We sell camping and travel goods through outdoor shops and supermarkets, and customers ask for one pocket item that replaces a bag of loose cutlery. We need a folding camping cutlery multitool with a knife, fork, spoon, can opener and bottle opener.

1. One person must be able to eat with the knife and fork together, one in each hand. Whatever is held needs a grip at least 75 mm long and 15 mm wide.
2. Packed, it is a single item of at most 100 x 35 x 35 mm and 100 g.
3. Fork and spoon reach at least 50 mm beyond the grip. The knife has at least 45 mm of cutting edge.
4. For carrying rules in some markets, the knife must not lock. Every tool must still stay open and stay shut by itself, and open with at most 10 N from a finger.
5. The knife takes 50 N on the edge at its tip. Fork and spoon take 20 N at the tip without a lasting bend. The openers take 2 N m of levering.
6. It opens crown caps (32 mm across, 6 mm high) and food cans with seams 2.5 to 3.2 mm high and 1 to 1.5 mm thick.
7. Packed, nothing may come off under a 50 N pull. Getting it ready and packing it again needs no tools, and it cannot be put together wrongly.
8. It meets hot food, salt, fruit acid and dishwater, and must rinse out.
9. We expect to sell 200,000 a year. It is a cheap article, so cost matters a great deal.
10. The maker is a general cutlery and hardware firm with moulding, machining, presswork, heat treatment, grinding, welding and assembly, and suppliers for castings, wire parts, extrusions, fasteners and plating.

The designer's answer:

**Two hands, one pocket item**

The first need settles the layout. Knife and fork have to be in different hands, so the packed item must part into two handles. Splitting it end to end gives two 50 mm grips at the 100 mm limit, and the brief wants 75. Loose pieces in a pouch are not a single item. I therefore split it through its thickness: two full-length handles, 88 mm long and 19.5 mm wide, lying face to face.

The sharing of the tools follows. A useful bowl is too wide and deep to fold into a thin handle, so its head must lie outside, over the grip. A 14 mm fork would fill a channel that the opener also needs, so it lies outside too. Two such heads over one grip would collide, so each half gets one. Knife and fork must be apart, so the knife goes with the spoon and the opener with the fork.

Each half is a flat sandwich: an inner liner, a channel, an outer liner and a grip. The pivots are 70 mm apart, one near each end. Fork and spoon have flat tangs inside the channel and a crank that carries the head out. On closing, the crank enters a 7.2 mm notch in the grip's open edge, centred 22 mm from the pivot.

Nearly straight, spread tines would leave the folded fork's tips about 4 mm off the grip and the outer one 1.3 mm past its edge, where they can prick a hand in the pocket. So the tines curve back 4.7 mm toward the grip and draw together to 8.5 mm across the tips. Folded, the tips lie 0.8 to 1.8 mm off the grip and at least 0.4 mm inside its edge.

The blade is 68.6 mm long from its pivot and must pass the spoon's neck, so that channel is 2.8 mm: 1.6 for the blade plus 1.2 for the spoon. The opener reaches only 43 mm and stops short of the fork's neck, so its channel is 1.5 mm, the opener's own thickness. Bronze washers fill the space beside the other three tangs. The spoon's is only 6 mm across, which leaves 1.6 mm to the shut blade's point.

**How thin the necks can be**

With 20 N at its tip, the spoon is worst off where the crank begins, 51.3 mm back. The neck is 4.4 x 1.2 mm: 20 x 51.3 / (4.4 x 1.2² / 6) = 970 MPa, and the tight bend raises the inner face by about 15 %, to 1,120. Hardened 420 stainless yields near 1,250. A 1.0 mm sheet would see 1,400 before the bend is counted, so 1.2 mm stays. Soft 304 is out of the question here.

**Springs that also guard the coupling**

A lock is forbidden. Plain friction pivots would need strong clamping to hold a tool and would slacken with wear. I choose slip joints: a spring bears on flats of the tang, open and shut. A spring for each tool means four bars and their pins. One double-ended bar in each half, rocking on a middle rivet, serves two tools.

The flats lie 4 mm from the pivot. Blade and fork have 5 mm heels and lift the spring 1 mm; spoon and opener have 4.5 mm heels and lift it 0.5. Each end is preloaded by 0.5 mm. I estimate just under 1,000 MPa with both tools of a half on their heels, against about 1,340 at yield for 420 at 48 HRC.

The end of the spring is also the open stop. The knife gives 50 x 68.6 = 3,430 N mm; over 5.6 mm to the middle of the shoulder that is 610 N. In the blade's arm of the 2.8 mm thick spring, about 3.2 mm deep at its thinnest, this makes some 570 MPa. The opener gives 2,000 / 5.2 = 385 N on a spring only 1.5 mm thick and 4.1 mm off the middle of its arm. I keep that arm 2.8 mm deep there: 385 x 4.1 / 1.96 + 385 / 4.2 = 900 MPa, before the preload, which bends it the other way.

For the coupling, a dovetail rail would need a machined or extruded section and extra thickness. Two mushroom studs in keyholes need only flat sheet, and their heads hide in the fork's channel. The 3.8 mm heads pass 4.2 mm eyes, then slide 4 mm along 2.7 mm slots. A peg stops the slide with the heads in the eyes; end for end it finds no slot, so the halves go together one way only. A sprung tongue with a dimple clicks home and takes up the 0.1 mm play.

A click is not enough in a pocket. So the fork's spring has a corner that drops about 0.35 mm behind one stud head whenever the fork is fully open or shut. Half opening the fork lifts it clear. When the fork is folded, the step of its tang also stands about 0.5 mm from that head.

**Making 200,000 cheaply**

At this volume nearly everything is stamped. Tools, springs and liners are 420. The blade is blanked, nicked, hardened to 47 HRC, then ground. Spoon and fork are pressed while soft, in one thickness, and hardened afterwards. The opener stays flat apart from its milled nick and ground beak. The thick spring has its 2.7 mm hole drilled, since the hole is narrower than the strip is thick.

The grip's frame is drawn from 0.4 mm 304 and clinched under eight pressed seats in the outer liner, with no screws or glue. It pinches a moulded TPE pad by its flange, and the pad hides the rivets' tails. A one-piece plastic grip would need thicker walls around the notch.

Rivets and studs are cold-headed in soft 304. The rivets have no shoulder, so each half is set until its tools just lose their side play; this absorbs the sheet tolerances.

The studs are staked into their liner before the spoon half is built. In each half, two pivot rivets go through the inner liner, then the slack spring, the washer beside the fork or spoon, the tools, the blade's washer and the outer liner. The spring is pressed home and pinned by the middle rivet, and the tails are set. Pad and frame close the half. Last, the halves are coupled with the fork half open.

**Against the brief**

- Two hands and grip: met, 88 x 19.5 mm each. With the knife in use, the spoon is either folded into the palm or points back past it.
- Packed size: met, 88 x 31 x 30 mm. The bowl's crown is 18.0 mm and the fork's 12.1 mm from the joint, plus 0.1 mm play.
- Mass: met, 88 g.
- Reach and edge: met; fork 59 mm, spoon 61 mm, edge 54 mm.
- No lock, stays open and shut: met by layout. Washed dry of oil, spoon and opener may need pushing home.
- Opening force: to be tested. I expect 8 N at the blade and less elsewhere.
- Fork and spoon 20 N: not yet shown. The spoon's 1,120 MPa against about 1,250 leaves a tenth, and a crank pressed 0.07 mm thin uses that up. Its least thickness must be settled, or the neck widened, before release.
- Opener 2 N m: met at the spring, 900 MPa against about 1,340.
- Knife 50 N: met at the spring, but not shown at the soft pivot rivet. That sees about 80 MPa in shear and, as a beam between the liners, some 220 in bending, where annealed 304 can yield from about 205. It needs a harder or thicker shank, and is still to be tested in bending.
- Caps and cans: to be tested. A round rim hook of 1.05 mm radius would have no flat under a 1 mm seam and may slip, and a slip can throw a hand against the cut lid. The hook therefore has a flat lip 1.6 mm long; its 0.4 mm corner leaves 0.6 mm of flat under such a seam. Before release it must be tried on 1 mm seams.
- 50 N pull: to be tested. In the packed tool the stud head meets the folded fork's step before the spring's corner.
- No tools, one way together: met.
- Food and washing: stainless, bronze and TPE, with channels open along one edge; corrosion and rinsing to be tested.
- Cost: not costed; parts, assembly and tooling must be priced before release.

I accept some weak spots. The bowl is shallow, perhaps 2.3 ml level, better for stew than soup. The folded fork's shoulder stands nearly 2 mm past the grip's edge, though no tip does. The shut opener's nick stands 2.5 mm outside the handle. A spring blanked 0.1 mm too deep would pass 1,000 MPa when both its tools are half open, though it should not yield.

design.py (build123d, millimetres) builds the pieces and their assembly, and ends with product, the parts list, where each made piece names the folder of its shop programs. Its other words: bodies: what moves as one, the first standing still; joins: how the copies of a body hold; joints: a tree, each at 0 in the pose drawn; after: joints that move first; holds_by: the pair that keeps a setting, or hand, or load; lifts_off: kept on by its weight, or free to be pulled out; stops: copies that meet at the end of a range; followers: pushed along until they touch; order: each copy with the way it comes from, and how far; show: about six seconds of the product at work; stands: false if it is held, hung or bolted down; bends: pressed aside as the other moves; limbs: a latch, tab or flap that bends as part of its piece; yearly: how many are made in a year; spec: the ratings, loads, sizes and flows of such a product.

FILE: design.py
"""Folding camping cutlery: two slip-joint halves, coupled by studs in keyholes."""
from math import atan, cos, degrees, radians, sin, sqrt, tan

from build123d import *


# Handle. Each half has z outward from its mating face, its back at +y and its spoon or fork at +x.
LENGTH, WIDTH, END_R = 88, 19.5, 9
NOTCH_X, NOTCH_W, NOTCH_END, NOTCH_R, MOUTH_R = 13, 7.2, -0.9, 1.2, 2.2
LINER_T = 0.8
SCALE_T, SCALE_H, SCALE_R, BORDER = 0.4, 2.1, 1.1, 3.2
LINER_INSET = SCALE_T + 0.2
CORNER_CUT_D = 1.2  # frees the skirt at the notch's inner corners
NOTCH_CORNERS = [(NOTCH_X + s * (NOTCH_W / 2 - NOTCH_R * (1 - sqrt(0.5))), NOTCH_END - NOTCH_R * (1 - sqrt(0.5))) for s in (1, -1)]
DOME = [(0, -0.1), (1, 0.25), (2.8, 0.6), (5, 0.8)]  # inlay: in from the window, above the scale

# The scale is clinched under eight seats in the outer liner's rim: by lugs at its ends and back, and by tabs at its open edge
STAKE_R, STAKE_IN = 1, 0.7
CLINCH_X, TAB_W, TAB_IN = (-20, 4.5, 22), 3.2, 1.5
SEAT_D, SEAT_H = 5.6, 0.6
SEATS = [(s * LENGTH / 2, 0) for s in (1, -1)] + [(x, s * WIDTH / 2) for x in CLINCH_X for s in (1, -1)]
SKIRT_Z = SEAT_H - SCALE_T  # the skirt ends short of the channel

# Rivets. They have no shoulder: each is spun down until its half is snug.
PIVOT_X, PIVOT_Y, ANCHOR_Y = 35, -2, 5.3
RIVETS = [(PIVOT_X, PIVOT_Y), (-PIVOT_X, PIVOT_Y), (0, ANCHOR_Y)]
RIVET_D, RIVET_HEAD_D, RIVET_HEAD_H, SINK, HOLE_D = 2.6, 4, 0.6, 0.45, 2.7
WASHER_D, SPOON_WASHER_D = 6.5, 6  # the small one leaves room for the shut blade's point

# Coupling, seen on the stud liner
STUDS = [(x, 0.45) for x in (-23, 17.5)]  # the first stands behind the fork's spring and the folded fork's step
STUD_HEAD_D, STUD_HEAD_H, STUD_PLAY, TAIL_D, KEYHOLE_D, SLIDE = 3.8, 0.9, 0.1, 2, 4.2, 4
PEG, PEG_D, PEG_H, PEG_PLAY = (4, -5), 3, 0.45, 0.15  # stops the slide with the studs in the keyholes' eyes, and fits one way round only
CLICK, CLICK_D = (-16.5, 0.45), 1.4  # a hole for the dimple on the keyhole liner's tongue
DIMPLE_D, DIMPLE_H, TONGUE_L, TONGUE_W, TONGUE_GAP = 1, 0.45, 14, 3.6, 1

# Slip joints. Each tool points along +x from its pivot, with its back at +y.
BLADE_T, UTENSIL_T = 1.6, 1.2
UPPER_T, LOWER_T = BLADE_T + UTENSIL_T, 1.5  # the channels and their springs: blade and spoon lie side by side, the opener fills the lower one
FLAT, SHOULDER, RELIEF, CORNER_R = 4, 3.8, 0.25, 0.4  # from the pivot to the spring's face and to its end
LONG_HEEL, SHORT_HEEL = 5, 4.5  # of blade and fork, and of spoon and opener; the half-open fork lifts its spring clear of the stud
PRELOAD = 0.5  # of each end of a backspring; 0.1 of it takes up the play at the rivets
TIP_GROWTH = 0.1  # a spring's end moves out to the shoulder as its arm is bent
BLADE_KICK, OPENER_KICK = (13, FLAT), (13.2, 3.1)  # where a shut tool lands on its spring, from the pivot
BLADE_SWING, OPENER_SWING, UTENSIL_SWING = 176.5, 175, 180
OPENER_SET = 8  # it opens so far past straight, and shuts with its nick outside the handle
BLADE_POSE, OPENER_POSE = 44.5, 50.5

# The inner edge of a backspring's arms, as corners (x, y, radius): they taper for an even stress
FACE = PIVOT_Y + FLAT
LANDING = PIVOT_Y + OPENER_KICK[1]
BAY_Y = 5.9  # the arm behind the opener's landing carries the thrust of its shoulder
ARM_ROOT = [(1, 2.3, 1.5), (3.8, 5.1, 8)]
UTENSIL_ARM = [(23.8, 6.3, 3.8), (24.6, FACE, CORNER_R)]  # this corner of the fork's spring catches the stud
BLADE_ARM = [(20, 6, 3.8), (20.8, FACE, CORNER_R)]
OPENER_ARM = [BLADE_ARM[0], (20.8, LANDING, CORNER_R), (23.6, LANDING + 0.1, CORNER_R), (24, BAY_Y, 2.6), (30.6, BAY_Y, 2.5), (31, FACE, CORNER_R)]

# Blade. One flat grind a side; the outer one runs deeper toward the point, which so lies clear of the spoon.
BLADE_L, SPINE, BELLY, PLUNGE = 68.6, 7.2, 48, 14.8
EDGE = [(PLUNGE, -3.6), (BELLY, -4.3), (BLADE_L, 0.2)]
SKIM, OUTER_GRIND, INNER_GRIND, TAPER = 0.03, 2.3, 1.4, 0.5  # depth at the spine; degrees across, and along
EDGE_Z, EDGE_ANGLE = 1.05, 18
NICK_R, NICK_TILT, NICK_W = 50, 15, 2.5  # a nick is milled, as the dies strike no pocket so deep
BLADE_NICK = (44, 6, 0.85)  # foot of the ledge: along, across, under the tang's face

# Opener. The throats take a 26 mm crown cap and a can's seam of 3 x 1.5 mm.
OPENER_BACK, BACK_FROM, BACK_TO, HOOK_R, HOOK_WAY = 4.6, 8, 30, 1.05, -9
CAP_THROAT = [(10.6, -3.5), (9.9, -1.7), (12, 0.5), (17.5, -0.1), (22.4, -3), (26.2, -6.6), (30.2, -6.9)]
CAN_THROAT = [(28.6, -4), (27.8, -1.6), (30.4, 0.6), (33.5, 0.4)]
RIM_LIP = [(31.8, -6.9), (31.8, -4.8), (30.2, -4.8)]  # the rim hook's nose, flat under the seam
BEAK, BEAK_LAND, BEAK_ANGLE = (42.6, -6), 2, 35
OPENER_NICK = (29, 3.8, 0.5)

# Spoon and fork
UTENSIL_SHOULDER, NECK_FROM, NECK_TO, NECK_Y, NECK_W = 6.4, 16, 24, 2.4, 4.4
SPOON_STEP, STEP_R, NECK_R = 9.8, 0.8, 1.5
FORK_STEP = 8.6  # blocks the stud when the fork is folded
CRANK_X, CRANK_R, SPOON_CRANK, FORK_CRANK, FORK_RISE, FORK_R = 18.9, 3, 39, 48, 9.8, 15
TINE_R, TINE_SWEEP = 115, 18  # the tines curve back toward the grip, so the folded tips lie close to it
FORM_FROM, FORM_W = -8, 17.5  # the formed sheet, before its outline is cut
BOWL_BACK, BOWL_END = [(33, 12), (48, 15.6), (76, 4)], -40  # centre line, and its slope past the tip
BOWL_DROP = [0, 2, 7, 8, 7.8, *[7.6] * 6]  # at FORM_W to each side, at even steps along the centre line
BOWL_RIM = [(NECK_TO, NECK_W / 2), (30, 4.2), (34, 9.5), (40, 14), (50, 15.6), (63, 10.8), (70.2, 0)]
FORK_L, FORK_W, FORK_SHOULDER, TINE_ROOT, TINE_PITCH, TINE_TIP, SLOT_W = 68.2, 14.2, 30.6, 34.6, 3.5, 1.5, 2.4  # the pitch, at the tips, keeps them inside the grip's edge

UP, DOWN = (0, 0, 1), (0, 0, -1)


def plan(inset, notched=True):
    """The handle's barrel outline, drawn in by inset."""
    centre, r = LENGTH / 2 - END_R, END_R - inset
    lean = 2 * atan((WIDTH / 2 - END_R) / centre)
    x, y = centre + r * sin(lean), r * cos(lean)
    with BuildSketch() as outline:
        with BuildLine():
            for s in (1, -1):
                ThreePointArc((-x, s * y), (0, s * (WIDTH / 2 - inset)), (x, s * y))
                ThreePointArc((s * x, y), (s * (centre + r), 0), (s * x, -y))
        make_face()
        if notched:
            with Locations((NOTCH_X, NOTCH_END + inset)):
                RectangleRounded(NOTCH_W + 2 * inset, WIDTH, NOTCH_R + inset, align=(Align.CENTER, Align.MAX), mode=Mode.SUBTRACT)
            if inset < MOUTH_R:
                fillet(outline.vertices().sort_by(Axis.Y)[:2], MOUTH_R - inset)
    return outline.sketch


def bent_strip(start, thickness, width, runs):
    """A strip along +x, lying on z = 0. A run is a length, or the (radius, angle) of a bend."""
    with BuildLine() as middle:
        line = Line((start, thickness / 2), (start + runs[0], thickness / 2))
        for run in runs[1:]:
            line = JernArc(line @ 1, line % 1, *run) if isinstance(run, tuple) else Line(line @ 1, line @ 1 + (line % 1) * run)
    with BuildPart() as strip:
        with BuildSketch(Plane.YZ.offset(start)), Locations((0, thickness / 2)):
            Rectangle(width, thickness)
        sweep(path=Plane.XZ * middle.wire())
    return strip.part


def drawn_shell():
    """The scale as it leaves the drawing die."""
    with BuildPart() as room:
        extrude(plan(SCALE_T), SCALE_H - SCALE_T, UP)
        fillet(room.edges().group_by(Axis.Z)[-1], SCALE_R - SCALE_T)
    with BuildPart() as shell:
        extrude(plan(0), SCALE_H, UP)
        fillet(shell.edges().group_by(Axis.Z)[-1], SCALE_R)
        add(room.part, mode=Mode.SUBTRACT)
    return shell.part


def tabs(inset):
    with BuildSketch() as strips:
        with Locations([(x, -WIDTH / 2) for x in CLINCH_X]):
            Rectangle(TAB_W, 2 * BORDER)
        add(plan(0) - plan(inset), mode=Mode.INTERSECT)
    return strips.sketch


def make_scale(clinched=True):
    with BuildPart() as frame:
        add(drawn_shell())
        extrude(plan(BORDER), SCALE_H, UP, mode=Mode.SUBTRACT)
        with Locations(*NOTCH_CORNERS):
            Hole(CORNER_CUT_D / 2)
        if not clinched:
            return frame.part + extrude(tabs(SCALE_T), TAB_IN - SCALE_T, DOWN)
        extrude(tabs(TAB_IN), SCALE_T, UP)
        path = plan(STAKE_IN - STAKE_R, notched=False).wire()
        punches = Locations([path.closest_points(Vector(x, y))[0] for x, y in SEATS if y >= 0])
        with BuildSketch():
            with punches:
                Circle(STAKE_R + SCALE_T)
            add(plan(SCALE_T / 2), mode=Mode.INTERSECT)
        extrude(amount=SCALE_T)
        with punches:
            Cylinder(STAKE_R, 2 * SCALE_T, mode=Mode.SUBTRACT)
    return frame.part


def embosses(places, top_d, height):
    """Round embosses with walls at 45 degrees, standing on z = 0."""
    with BuildPart() as cones, Locations(*places):
        Cone(top_d / 2 + height, top_d / 2, height, align=(Align.CENTER, Align.CENTER, Align.MIN))
    return cones.part


def inlay_pockets():
    with BuildPart() as pockets:
        with BuildSketch(), Locations(*RIVETS):
            Circle(RIVET_HEAD_D / 2 + 0.15)
        extrude(amount=RIVET_HEAD_H)
        add(embosses(SEATS, SEAT_D, SEAT_H))
    return pockets.part


def make_inlay():
    top, window = SKIRT_Z + SCALE_H - LINER_T, plan(BORDER + 0.05)
    with BuildPart() as dip:  # the dome falls to the frame round the notch
        for grow, z in ((BORDER - 0.1, DOME[0][1]), (2 * BORDER, DOME[-1][1] + 0.1)):
            with BuildSketch(Plane.XY.offset(top + z)), Locations((NOTCH_X, NOTCH_END - WIDTH / 2)):
                RectangleRounded(NOTCH_W + 2 * grow, WIDTH + 2 * grow, NOTCH_R + grow)
        loft()
    with BuildPart() as inlay:
        for inset, z in DOME:
            with BuildSketch(Plane.XY.offset(top + z)):
                add(plan(BORDER + inset, notched=False))
        loft()
        add(dip.part, mode=Mode.SUBTRACT)
        extrude(window, 2 * SCALE_H, UP, mode=Mode.INTERSECT)
        extrude(window, top + DOME[0][1], UP)
        extrude(plan(LINER_INSET), top - SCALE_T, UP)  # the flange fills the scale, whose rounded edge pinches it
        add(inlay_pockets(), mode=Mode.SUBTRACT)
    return inlay.part


def seated_sheet(outline):
    seats = embosses(SEATS, SEAT_D, SEAT_H)
    with BuildPart() as sheet:
        extrude(outline, LINER_T, UP)
        add(seats.translate((0, 0, LINER_T)))
        add(seats, mode=Mode.SUBTRACT)
        extrude(outline, SCALE_H, UP, mode=Mode.INTERSECT)
    return sheet.part


def make_outer_liner():
    with BuildPart() as liner:
        add(seated_sheet(plan(LINER_INSET)))
        with Locations(*RIVETS):
            Hole(RIVET_D / 2)
    return liner.part


def inner_liner():
    with BuildPart() as liner:
        extrude(plan(LINER_INSET, notched=False), LINER_T, UP)
        with Locations(*RIVETS), Locations(Rot(180, 0, 0)):
            CounterSinkHole(RIVET_D / 2, RIVET_D / 2 + SINK, counter_sink_angle=90)
    return liner.part


def make_stud_liner():
    with BuildPart() as liner:
        add(inner_liner())
        with Locations(*[(x, y, LINER_T) for x, y in STUDS]):
            CounterSinkHole(TAIL_D / 2, TAIL_D / 2 + SINK, counter_sink_angle=90)
        with Locations(CLICK):
            Hole(CLICK_D / 2)
        for z, mode in ((0, Mode.ADD), (LINER_T, Mode.SUBTRACT)):  # the peg is half sheared
            with Locations((*PEG, z - PEG_H / 2)):
                Cylinder(PEG_D / 2, PEG_H, mode=mode)
    return liner.part


def keyhole_slots():
    """Two keyholes, the peg's slot and the gap round the tongue. This liner faces the other, so x runs the other way."""
    with BuildSketch() as slots:
        for x, y in STUDS:
            SlotCenterPoint((x - SLIDE / 2, y), (x, y), HOLE_D)
            with Locations((x - SLIDE, y)):
                Circle(KEYHOLE_D / 2)
        with Locations((PEG[0] - (SLIDE - PEG_PLAY) / 2, PEG[1])):
            SlotCenterToCenter(SLIDE, PEG_D + PEG_PLAY)
        with BuildLine():
            r = (TONGUE_W + TONGUE_GAP) / 2
            ThreePointArc(Vector(CLICK) + (0, r), Vector(CLICK) + (-r, 0), Vector(CLICK) + (0, -r))
            for s in (1, -1):
                Line(Vector(CLICK) + (0, s * r), Vector(CLICK) + (TONGUE_L, s * r))
        trace(line_width=TONGUE_GAP)
        with Locations(Vector(CLICK) + (TONGUE_L, 0)), GridLocations(0, 2 * r, 1, 2):
            Circle(TONGUE_GAP / 2)
    return slots.sketch.mirror(Plane.YZ)


def make_keyhole_liner():
    dimple = embosses([CLICK], DIMPLE_D, DIMPLE_H).rotate(Axis.Y, 180)
    with BuildPart() as liner:
        add(inner_liner())
        extrude(keyhole_slots(), LINER_T, UP, mode=Mode.SUBTRACT)
        add(dimple)
        add(dimple.translate((0, 0, LINER_T)), mode=Mode.SUBTRACT)
    return liner.part


def pin(sunk_d, shank, head_d, head_h):
    """One end lies flush in an inner liner's countersink at z = 0."""
    top = LINER_T + shank
    with BuildPart() as piece:
        with BuildSketch(Plane.XZ) as half:
            Polygon((0, 0), (sunk_d / 2 + SINK, 0), (sunk_d / 2, SINK), (sunk_d / 2, top), (head_d / 2, top), (head_d / 2, top + head_h), (0, top + head_h), align=None)
            fillet(half.vertices().group_by(Axis.X)[-1].sort_by(Axis.Y)[-1], CORNER_R)
        revolve(axis=Axis.Z)
    return piece.part


def make_long_rivet():
    return pin(RIVET_D, UPPER_T + LINER_T, RIVET_HEAD_D, RIVET_HEAD_H)


def make_short_rivet():
    return pin(RIVET_D, LOWER_T + LINER_T, RIVET_HEAD_D, RIVET_HEAD_H)


def make_stud():
    with BuildPart() as stud:
        add(pin(TAIL_D, LINER_T + STUD_PLAY, STUD_HEAD_D, STUD_HEAD_H))
        with BuildSketch(Plane.XY.offset(LINER_T)):  # the neck stands on the liner
            Circle(RIVET_D / 2)
        extrude(amount=LINER_T + STUD_PLAY)
    return stud.part


def washer(diameter, thickness):
    """Fills the channel beside a tang."""
    with BuildPart() as ring:
        with BuildSketch():
            Circle(diameter / 2)
            Circle(HOLE_D / 2, mode=Mode.SUBTRACT)
        extrude(amount=thickness)
    return ring.part


def make_spoon_washer():
    return washer(SPOON_WASHER_D, BLADE_T)


def make_blade_washer():
    return washer(WASHER_D, UTENSIL_T)


def make_fork_washer():
    return washer(WASHER_D, LOWER_T - UTENSIL_T)


def spring_arm(corners):
    """Drawn free, about its rivet: the end stands further in than the tang's flats let it."""
    corners, tip = ARM_ROOT + corners, PIVOT_X + SHOULDER - TIP_GROWTH
    with BuildSketch() as arm:
        Polygon((-1, corners[0][1]), *[corner[:2] for corner in corners], (tip, FACE), (tip, WIDTH), (-1, WIDTH), align=None)
        add(plan(LINER_INSET, notched=False), mode=Mode.INTERSECT)
        for x, y, radius in corners:
            fillet(arm.vertices().sort_by_distance((x, y))[0], radius)
        fillet(arm.vertices().group_by(Axis.X)[-1], CORNER_R)
    return arm.sketch.translate((0, -ANCHOR_Y)).rotate(Axis.Z, -degrees(PRELOAD / PIVOT_X)).split(Plane.YZ)


def backspring(tool_arm, thickness):
    with BuildPart() as spring:
        with BuildSketch():
            add(spring_arm(UTENSIL_ARM))
            add(spring_arm(tool_arm).mirror(Plane.YZ))
            Circle(HOLE_D / 2, mode=Mode.SUBTRACT)
        extrude(amount=thickness)
    return spring.part


def make_spoon_spring():
    return backspring(BLADE_ARM, UPPER_T)


def make_fork_spring():
    return backspring(OPENER_ARM, LOWER_T)


def tang(heel_r, swing, kick, shoulder, past=0):
    """The edge from the shoulder round the heel to the kick, and its two ends.
    The spring presses one corner of the heel to hold the shoulder on its end, or the other to hold the kick on its face."""
    corner = sqrt(heel_r**2 - FLAT**2)
    opened = [Vector(p).rotate(Axis.Z, -past) for p in ((SHOULDER + 1, shoulder), (SHOULDER, shoulder), (SHOULDER, FLAT - RELIEF), (-corner, FLAT))]
    shut = [Vector(p).rotate(Axis.Z, swing - past) for p in ((corner, FLAT), (-SHOULDER, FLAT - RELIEF), (-kick[0], kick[1]))]
    with BuildLine() as edge:
        FilletPolyline(*opened, radius=CORNER_R)
        ThreePointArc(opened[-1], (-heel_r, 0), shut[0])
        Polyline(*shut)
    return edge.line, opened[0], shut[-1]


def smooth(points, start, end):
    """A curve through the points that starts and ends in these directions, in degrees."""
    return Spline(*points, tangents=[Vector(1, 0).rotate(Axis.Z, way) for way in (start, end)], tangent_scalars=(1, 1), mode=Mode.PRIVATE)


def nick(x, y, depth):
    """A crescent in the face z = 0, with its ledge toward the back."""
    with BuildPart() as disc:
        with BuildSketch(Plane((x, y, depth), x_dir=(1, 0, 0), z_dir=Vector(0, -1, 0).rotate(Axis.X, NICK_TILT))), Locations((0, -NICK_R)):
            Circle(NICK_R)
        extrude(amount=NICK_W)
    return disc.part


def cutting_edge():
    with BuildLine() as edge:
        straight = Line(*EDGE[:2])
        TangentArc(*EDGE[1:], tangent=straight % 1)
    return edge.wire()


def blade_outline():
    root, top, kick = tang(LONG_HEEL, BLADE_SWING, BLADE_KICK, SPINE)
    with BuildSketch() as outline:
        with BuildLine():
            add([root, cutting_edge()])
            Line(kick, EDGE[0])
            Line(top, (BELLY, SPINE))
            TangentArc((BELLY, SPINE), EDGE[-1], tangent=(1, 0))
        make_face()
    return outline.sketch


def make_blade():
    """Its outer face is z = 0."""
    path, rise = cutting_edge().translate((0, 0, EDGE_Z)), 2 * BLADE_T * tan(radians(EDGE_ANGLE))
    with BuildPart() as blade:
        extrude(blade_outline(), BLADE_T, UP)
        with Locations(Location((PLUNGE, SPINE, SKIM), (-OUTER_GRIND, -TAPER, 0))):
            Box(BLADE_L, 2 * WIDTH, BLADE_T, align=(Align.MIN, Align.CENTER, Align.MAX), mode=Mode.SUBTRACT)
        with Locations(Location((PLUNGE, SPINE, BLADE_T - SKIM), (INNER_GRIND, 0, 0))):
            Box(BLADE_L, 2 * WIDTH, BLADE_T, align=(Align.MIN, Align.CENTER, Align.MIN), mode=Mode.SUBTRACT)
        with BuildSketch(Plane(path @ 0, x_dir=(path % 0).rotate(Axis.Z, 90), z_dir=path % 0)):
            Polygon((0, 0), (2 * BLADE_T, rise), (-1, rise), (-1, -rise), (2 * BLADE_T, -rise), align=None)
        sweep(path=path, mode=Mode.SUBTRACT)
        add(nick(*BLADE_NICK), mode=Mode.SUBTRACT)
        Hole(HOLE_D / 2)
    return blade.part


def opener_outline():
    root, top, kick = tang(SHORT_HEEL, OPENER_SWING, OPENER_KICK, UTENSIL_SHOULDER, OPENER_SET)
    with BuildSketch() as outline:
        with BuildLine():
            add([root, smooth([top, (BACK_FROM, OPENER_BACK)], -OPENER_SET, 0)])
            back = Line((BACK_FROM, OPENER_BACK), (BACK_TO, OPENER_BACK))
            TangentArc(back @ 1, BEAK, tangent=(1, 0))
            Line(BEAK, CAN_THROAT[-1])
            cap_hook = JernArc(kick, Vector(1, 0).rotate(Axis.Z, HOOK_WAY), HOOK_R, 180)
            FilletPolyline(CAP_THROAT[-1], *RIM_LIP, radius=CORNER_R)
            add([smooth([cap_hook @ 1, *CAP_THROAT], 180 + HOOK_WAY, 0), smooth([RIM_LIP[-1], *CAN_THROAT], 180, -10)])
        make_face()
    return outline.sketch


def beak_edge():
    """Where the beak's bevel starts, and the way it runs."""
    way = (Vector(BEAK) - Vector(CAN_THROAT[-1])).normalized()
    return Vector(CAN_THROAT[-1]) + way * BEAK_LAND, way


def make_opener():
    start, way = beak_edge()
    with BuildPart() as opener:
        extrude(opener_outline(), LOWER_T, UP)
        with BuildSketch(Plane(start, x_dir=way.rotate(Axis.Z, 90), z_dir=way)):
            Polygon((-1, 0), (LOWER_T / tan(radians(BEAK_ANGLE)), 0), (0, LOWER_T), (-1, LOWER_T), align=None)
        extrude(amount=WIDTH, mode=Mode.SUBTRACT)
        add(nick(*OPENER_NICK), mode=Mode.SUBTRACT)
        Hole(HOLE_D / 2)
    return opener.part


def utensil_outline(heel_r, step, half_head):
    """Tang, step and neck, and a head that is symmetric about the neck."""
    root, top, kick = tang(heel_r, UTENSIL_SWING, (step, FLAT), UTENSIL_SHOULDER)
    front, back = NECK_Y - NECK_W / 2, NECK_Y + NECK_W / 2
    with BuildSketch() as outline:
        with BuildLine():
            add([root, smooth([top, (NECK_FROM, back)], 0, 0)])
            Line((NECK_FROM, back), (NECK_TO, back))
            corner = JernArc(kick, (1, 0), STEP_R, 80)
            FilletPolyline(corner @ 1, (step + NECK_R, front), (NECK_TO, front), radius=NECK_R)
            with Locations((0, NECK_Y)):
                add([half_head, half_head.mirror(Plane.XZ)])
        make_face()
    return outline.sketch


def utensil(form, outline):
    with BuildPart() as piece:
        add(form)
        extrude(outline, WIDTH, UP, both=True, mode=Mode.INTERSECT)
        Hole(HOLE_D / 2)
    return piece.part


def spoon_outline():
    return utensil_outline(SHORT_HEEL, SPOON_STEP, smooth(BOWL_RIM, 0, -90))

def spoon_form():
    # Tang, crank and bowl are pressed in one thickness, so the rim is no thinner than the tang
    t, a = UTENSIL_T, radians(SPOON_CRANK)
    foot = (CRANK_X + (CRANK_R - t / 2) * sin(a), t + (CRANK_R - t / 2) * (1 - cos(a)))
    back = smooth([foot, *BOWL_BACK], SPOON_CRANK, BOWL_END).rotate(Axis.X, 90)
    with BuildPart() as form:
        add(bent_strip(FORM_FROM, t, 2 * FORM_W, [CRANK_X - FORM_FROM, (CRANK_R, SPOON_CRANK)]))
        for k, drop in enumerate(BOWL_DROP):
            along, outer = k / (len(BOWL_DROP) - 1), Vector(FORM_W, -drop)
            inner = outer - Vector(2 * drop, FORM_W).normalized() * t
            with BuildSketch(Plane(back @ along, x_dir=(0, 1, 0), z_dir=back % along)):
                with BuildLine():
                    above = Spline((-outer.X, outer.Y), (0, 0), outer)
                    below = Spline((-inner.X, inner.Y), (0, -t), inner)
                    Line(above @ 0, below @ 0)
                    Line(above @ 1, below @ 1)
                make_face()
        loft()
    return form.part.translate((0, NECK_Y))


def make_spoon():
    return utensil(spoon_form(), spoon_outline())


def fork_outline():
    slot, r, tip = (FORK_W + SLOT_W) / 6, SLOT_W / 2, TINE_TIP / 2
    with BuildLine() as half:
        flare = TangentArc((NECK_TO, NECK_W / 2), (FORK_SHOULDER, FORK_W / 2), tangent=(1, 0))
        FilletPolyline(flare @ 1, (FORK_L, TINE_PITCH + tip), (FORK_L, TINE_PITCH - tip), (TINE_ROOT + r, slot + r), radius=CORNER_R)
        ThreePointArc((TINE_ROOT + r, slot + r), (TINE_ROOT, slot), (TINE_ROOT + r, slot - r))
        FilletPolyline((TINE_ROOT + r, slot - r), (FORK_L, tip), (FORK_L, 0), radius=CORNER_R)
    with BuildSketch() as outline:
        add(utensil_outline(LONG_HEEL, FORK_STEP, half.line))
        fillet([outline.vertices().sort_by(Axis.Y)[end] for end in (0, -1)], NECK_R)
    return outline.sketch


def fork_form():
    a = radians(FORK_CRANK)
    ramp = (FORK_RISE - (CRANK_R + FORK_R) * (1 - cos(a))) / sin(a)
    runs = [CRANK_X - FORM_FROM, (CRANK_R, FORK_CRANK), ramp, (FORK_R, -FORK_CRANK), (TINE_R, -TINE_SWEEP)]
    return bent_strip(FORM_FROM, UTENSIL_T, 2 * FORM_W, runs).translate((0, NECK_Y))


def make_fork():
    return utensil(fork_form(), fork_outline())


UPPER_ROOF, LOWER_ROOF = LINER_T + UPPER_T, LINER_T + LOWER_T
MID = LOWER_ROOF + FORK_RISE
UPPER = Pos(0, 0, MID + STUD_PLAY)  # the tongue presses the halves apart until the studs' heads bear
LOWER = Pos(0, 0, MID) * Rot(0, 180, 0)

if __name__ == "__main__":
    outer_liner, frame, inlay = make_outer_liner(), make_scale(), make_inlay()
    long_rivet, short_rivet, stud = make_long_rivet(), make_short_rivet(), make_stud()
    assembly = Compound(children=[
        LOWER * make_keyhole_liner(),  # Keyhole liner-1
        LOWER * Pos(0, ANCHOR_Y, LINER_T) * make_fork_spring(),  # Fork spring-1
        LOWER * Pos(PIVOT_X, PIVOT_Y, LINER_T) * make_fork_washer(),  # Fork washer-1
        LOWER * Pos(PIVOT_X, PIVOT_Y, LOWER_ROOF - UTENSIL_T) * make_fork(),  # Fork-1
        LOWER * Pos(-PIVOT_X, PIVOT_Y, LOWER_ROOF) * Rot(0, 180, -OPENER_POSE) * make_opener(),  # Opener-1
        LOWER * Pos(0, 0, LOWER_ROOF) * outer_liner,  # Outer liner-1
        *[LOWER * Pos(x, y) * short_rivet for x, y in RIVETS],  # Short rivet
        LOWER * Pos(0, 0, LOWER_ROOF + LINER_T) * inlay,  # Inlay-1
        LOWER * Pos(0, 0, LOWER_ROOF + SKIRT_Z) * frame,  # Scale-1
        UPPER * make_stud_liner(),  # Stud liner-1
        *[UPPER * Pos(x, y, LINER_T) * Rot(180, 0, 0) * stud for x, y in STUDS],  # Stud
        UPPER * Pos(0, ANCHOR_Y, LINER_T) * make_spoon_spring(),  # Spoon spring-1
        UPPER * Pos(PIVOT_X, PIVOT_Y, LINER_T) * make_spoon_washer(),  # Spoon washer-1
        UPPER * Pos(PIVOT_X, PIVOT_Y, UPPER_ROOF - UTENSIL_T) * make_spoon(),  # Spoon-1
        UPPER * Pos(-PIVOT_X, PIVOT_Y, LINER_T + BLADE_T) * Rot(0, 180, -BLADE_POSE) * make_blade(),  # Blade-1
        UPPER * Pos(-PIVOT_X, PIVOT_Y, LINER_T + BLADE_T) * make_blade_washer(),  # Blade washer-1
        UPPER * Pos(0, 0, UPPER_ROOF) * outer_liner,  # Outer liner-2
        *[UPPER * Pos(x, y) * long_rivet for x, y in RIVETS],  # Long rivet
        UPPER * Pos(0, 0, UPPER_ROOF + LINER_T) * inlay,  # Inlay-2
        UPPER * Pos(0, 0, UPPER_ROOF + SKIRT_Z) * frame,  # Scale-2
    ])

HARD, SOFT = "stainless steel 420", "stainless steel 304"
SHORT_RIVETS, LONG_RIVETS = ([f"{kind} rivet-{n}" for n in (1, 2, 3)] for kind in ("Short", "Long"))
TOOLS = {  # half, end of the handle, shut and open angle
    "fork": ("fork", -1, [-UTENSIL_SWING, 0]),
    "opener": ("fork", 1, [OPENER_POSE + OPENER_SET - OPENER_SWING, OPENER_POSE + OPENER_SET]),
    "spoon": ("spoon", 1, [-UTENSIL_SWING, 0]),
    "blade": ("spoon", -1, [BLADE_POSE - BLADE_SWING, BLADE_POSE]),
}


def made(material, finish, *names, **more):
    return {name: {"folder": name.lower().replace(" ", "_"), "material": material, "finish": finish, **more} for name in names}


def put(way, *copies, **more):
    return {"put": list(copies), "from": way, "travel": 25, **more}


def build_half(n, liner, rivets, inside, tools, on_top, inward, outward):
    """The stack is closed over a slack spring, which is then pressed home and pinned by the pointed middle rivet."""
    held_back = {inside[0]: [0, PRELOAD + LONG_HEEL - FLAT + 0.1, 0]}
    return [{"put": [liner]}, put(inward, *rivets[:2]), *[put(outward, copy) for copy in inside], put(outward, *tools, aside=held_back),
            *[put(outward, copy) for copy in [*on_top, f"Outer liner-{n}"]], put(inward, rivets[2]), put(outward, f"Inlay-{n}"), put(outward, f"Scale-{n}")]


product = {
    "name": "Folding camping cutlery",
    "yearly": 200000,
    "pieces": {
        **made(HARD, "stainless steel", "Blade", "Spoon", "Fork", "Opener", "Spoon spring", "Fork spring", "Stud liner", "Keyhole liner", "Outer liner"),
        **made(SOFT, "stainless steel", "Long rivet", "Short rivet", "Stud", "Scale", set=True),
        **made("phosphor bronze", "phosphor bronze", "Spoon washer", "Blade washer", "Fork washer"),
        **made("TPE", "#343438 plastic", "Inlay"),
    },
    "bodies": {
        "fork half": ["Keyhole liner-1", "Fork spring-1", "Fork washer-1", "Outer liner-1", *SHORT_RIVETS, "Inlay-1", "Scale-1"],
        "spoon half": ["Stud liner-1", "Stud-1", "Stud-2", "Spoon spring-1", "Spoon washer-1", "Blade washer-1", "Outer liner-2", *LONG_RIVETS, "Inlay-2", "Scale-2"],
        **{tool: [f"{tool.title()}-1"] for tool in TOOLS},
    },
    "joins": [
        *[[rivet, f"Outer liner-{n}", "stake"] for n, rivets in ((1, SHORT_RIVETS), (2, LONG_RIVETS)) for rivet in rivets],
        *[[f"Stud-{n}", "Stud liner-1", "stake"] for n in (1, 2)],
        *[[f"Scale-{n}", f"Outer liner-{n}", "stake"] for n in (1, 2)],
    ],
    "joints": [
        # At SLIDE the peg stops the studs in the keyholes' eyes: there the spoon half only rests on the other, and lifts off
        {"name": "coupling", "type": "slide", "on": "fork half", "moves": "spoon half", "at": [*STUDS[0], MID], "axis": [-1, 0, 0],
         "range": [0, SLIDE], "after": {"fork": -90}, "lifts_off": True, "holds_by": ["Fork spring-1", "Stud-1"]},
        *[{"name": tool, "type": "hinge", "on": f"{half} half", "moves": tool, "at": [end * PIVOT_X, PIVOT_Y, MID], "axis": [0, 0, end],
           "range": span, "holds_by": [f"{half.title()} spring-1", f"{tool.title()}-1"]} for tool, (half, end, span) in TOOLS.items()],
    ],
    "stops": [
        {"joint": "coupling", "at": 0, "between": ["Stud-2", "Keyhole liner-1"]},
        {"joint": "coupling", "at": SLIDE, "between": ["Stud liner-1", "Keyhole liner-1"]},
        *[{"joint": tool, "at": at, "between": [f"{tool.title()}-1", f"{half.title()} spring-1"]} for tool, (half, _, span) in TOOLS.items() for at in span],
    ],
    "limbs": [{"name": "tongue", "of": "Keyhole liner-1", "at": [CLICK[0] + TONGUE_L, CLICK[1], MID - LINER_T / 2], "axis": [0, -1, 0], "range": [0, 2],
               "box": [[-CLICK[0] - TONGUE_L, CLICK[1] - TONGUE_W / 2 - 0.1, -1], [-CLICK[0] + TONGUE_W / 2 + 0.1, CLICK[1] + TONGUE_W / 2 + 0.1, 1]]}],
    "followers": [{"joint": "tongue", "between": ["Keyhole liner-1", "Stud liner-1"], "toward": -1}],
    "bends": [["Fork spring-1", "Stud-1"], *[[f"{half.title()} spring-1", f"{tool.title()}-1"] for tool, (half, _, _) in TOOLS.items()]],
    "order": [
        {"group": "fork half", "steps": build_half(1, "Keyhole liner-1", SHORT_RIVETS, ["Fork spring-1", "Fork washer-1"], ["Fork-1", "Opener-1"], [], UP, DOWN)},
        {"group": "studded liner", "steps": [{"put": ["Stud liner-1"]}, put(DOWN, "Stud-1", "Stud-2")]},
        {"group": "spoon half", "steps": build_half(2, "@studded liner", LONG_RIVETS, ["Spoon spring-1", "Spoon washer-1"], ["Spoon-1", "Blade-1"], ["Blade washer-1"], DOWN, UP)},
        {"put": ["@fork half"]},
        {"put": ["@spoon half"], "path": [[-SLIDE, 0, 0], [0, 0, 25]]},
    ],
    "show": [
        {"move": {"blade": BLADE_POSE - BLADE_SWING, "opener": OPENER_POSE + OPENER_SET - OPENER_SWING}, "seconds": 1.1},
        {"move": {"spoon": -UTENSIL_SWING, "fork": -UTENSIL_SWING}, "seconds": 1.4},
        {"move": {"spoon": 0, "fork": -90}, "seconds": 1.2},
        {"move": {"coupling": SLIDE}, "seconds": 0.5},
        {"move": {"coupling": 0}, "seconds": 0.5},
        {"move": {"fork": 0, "blade": BLADE_POSE, "opener": OPENER_POSE}, "seconds": 1.4},
    ],
    "stands": False,
    "spec": {"grams": 88, "loads": [
        {"on": "Fork-1", "newtons": 20, "way": DOWN, "at": [-PIVOT_X - (TINE_ROOT + FORK_L) / 2, PIVOT_Y + NECK_Y, 1.5 * UTENSIL_T]},
        {"on": "Spoon-1", "newtons": 20, "way": UP, "at": [PIVOT_X + BOWL_BACK[1][0], PIVOT_Y + NECK_Y, MID + UPPER_ROOF - UTENSIL_T + BOWL_BACK[1][1]]},
        {"joint": "opener", "newton_metres": 2},
        {"joint": "blade", "newton_metres": 4},
    ]},
}
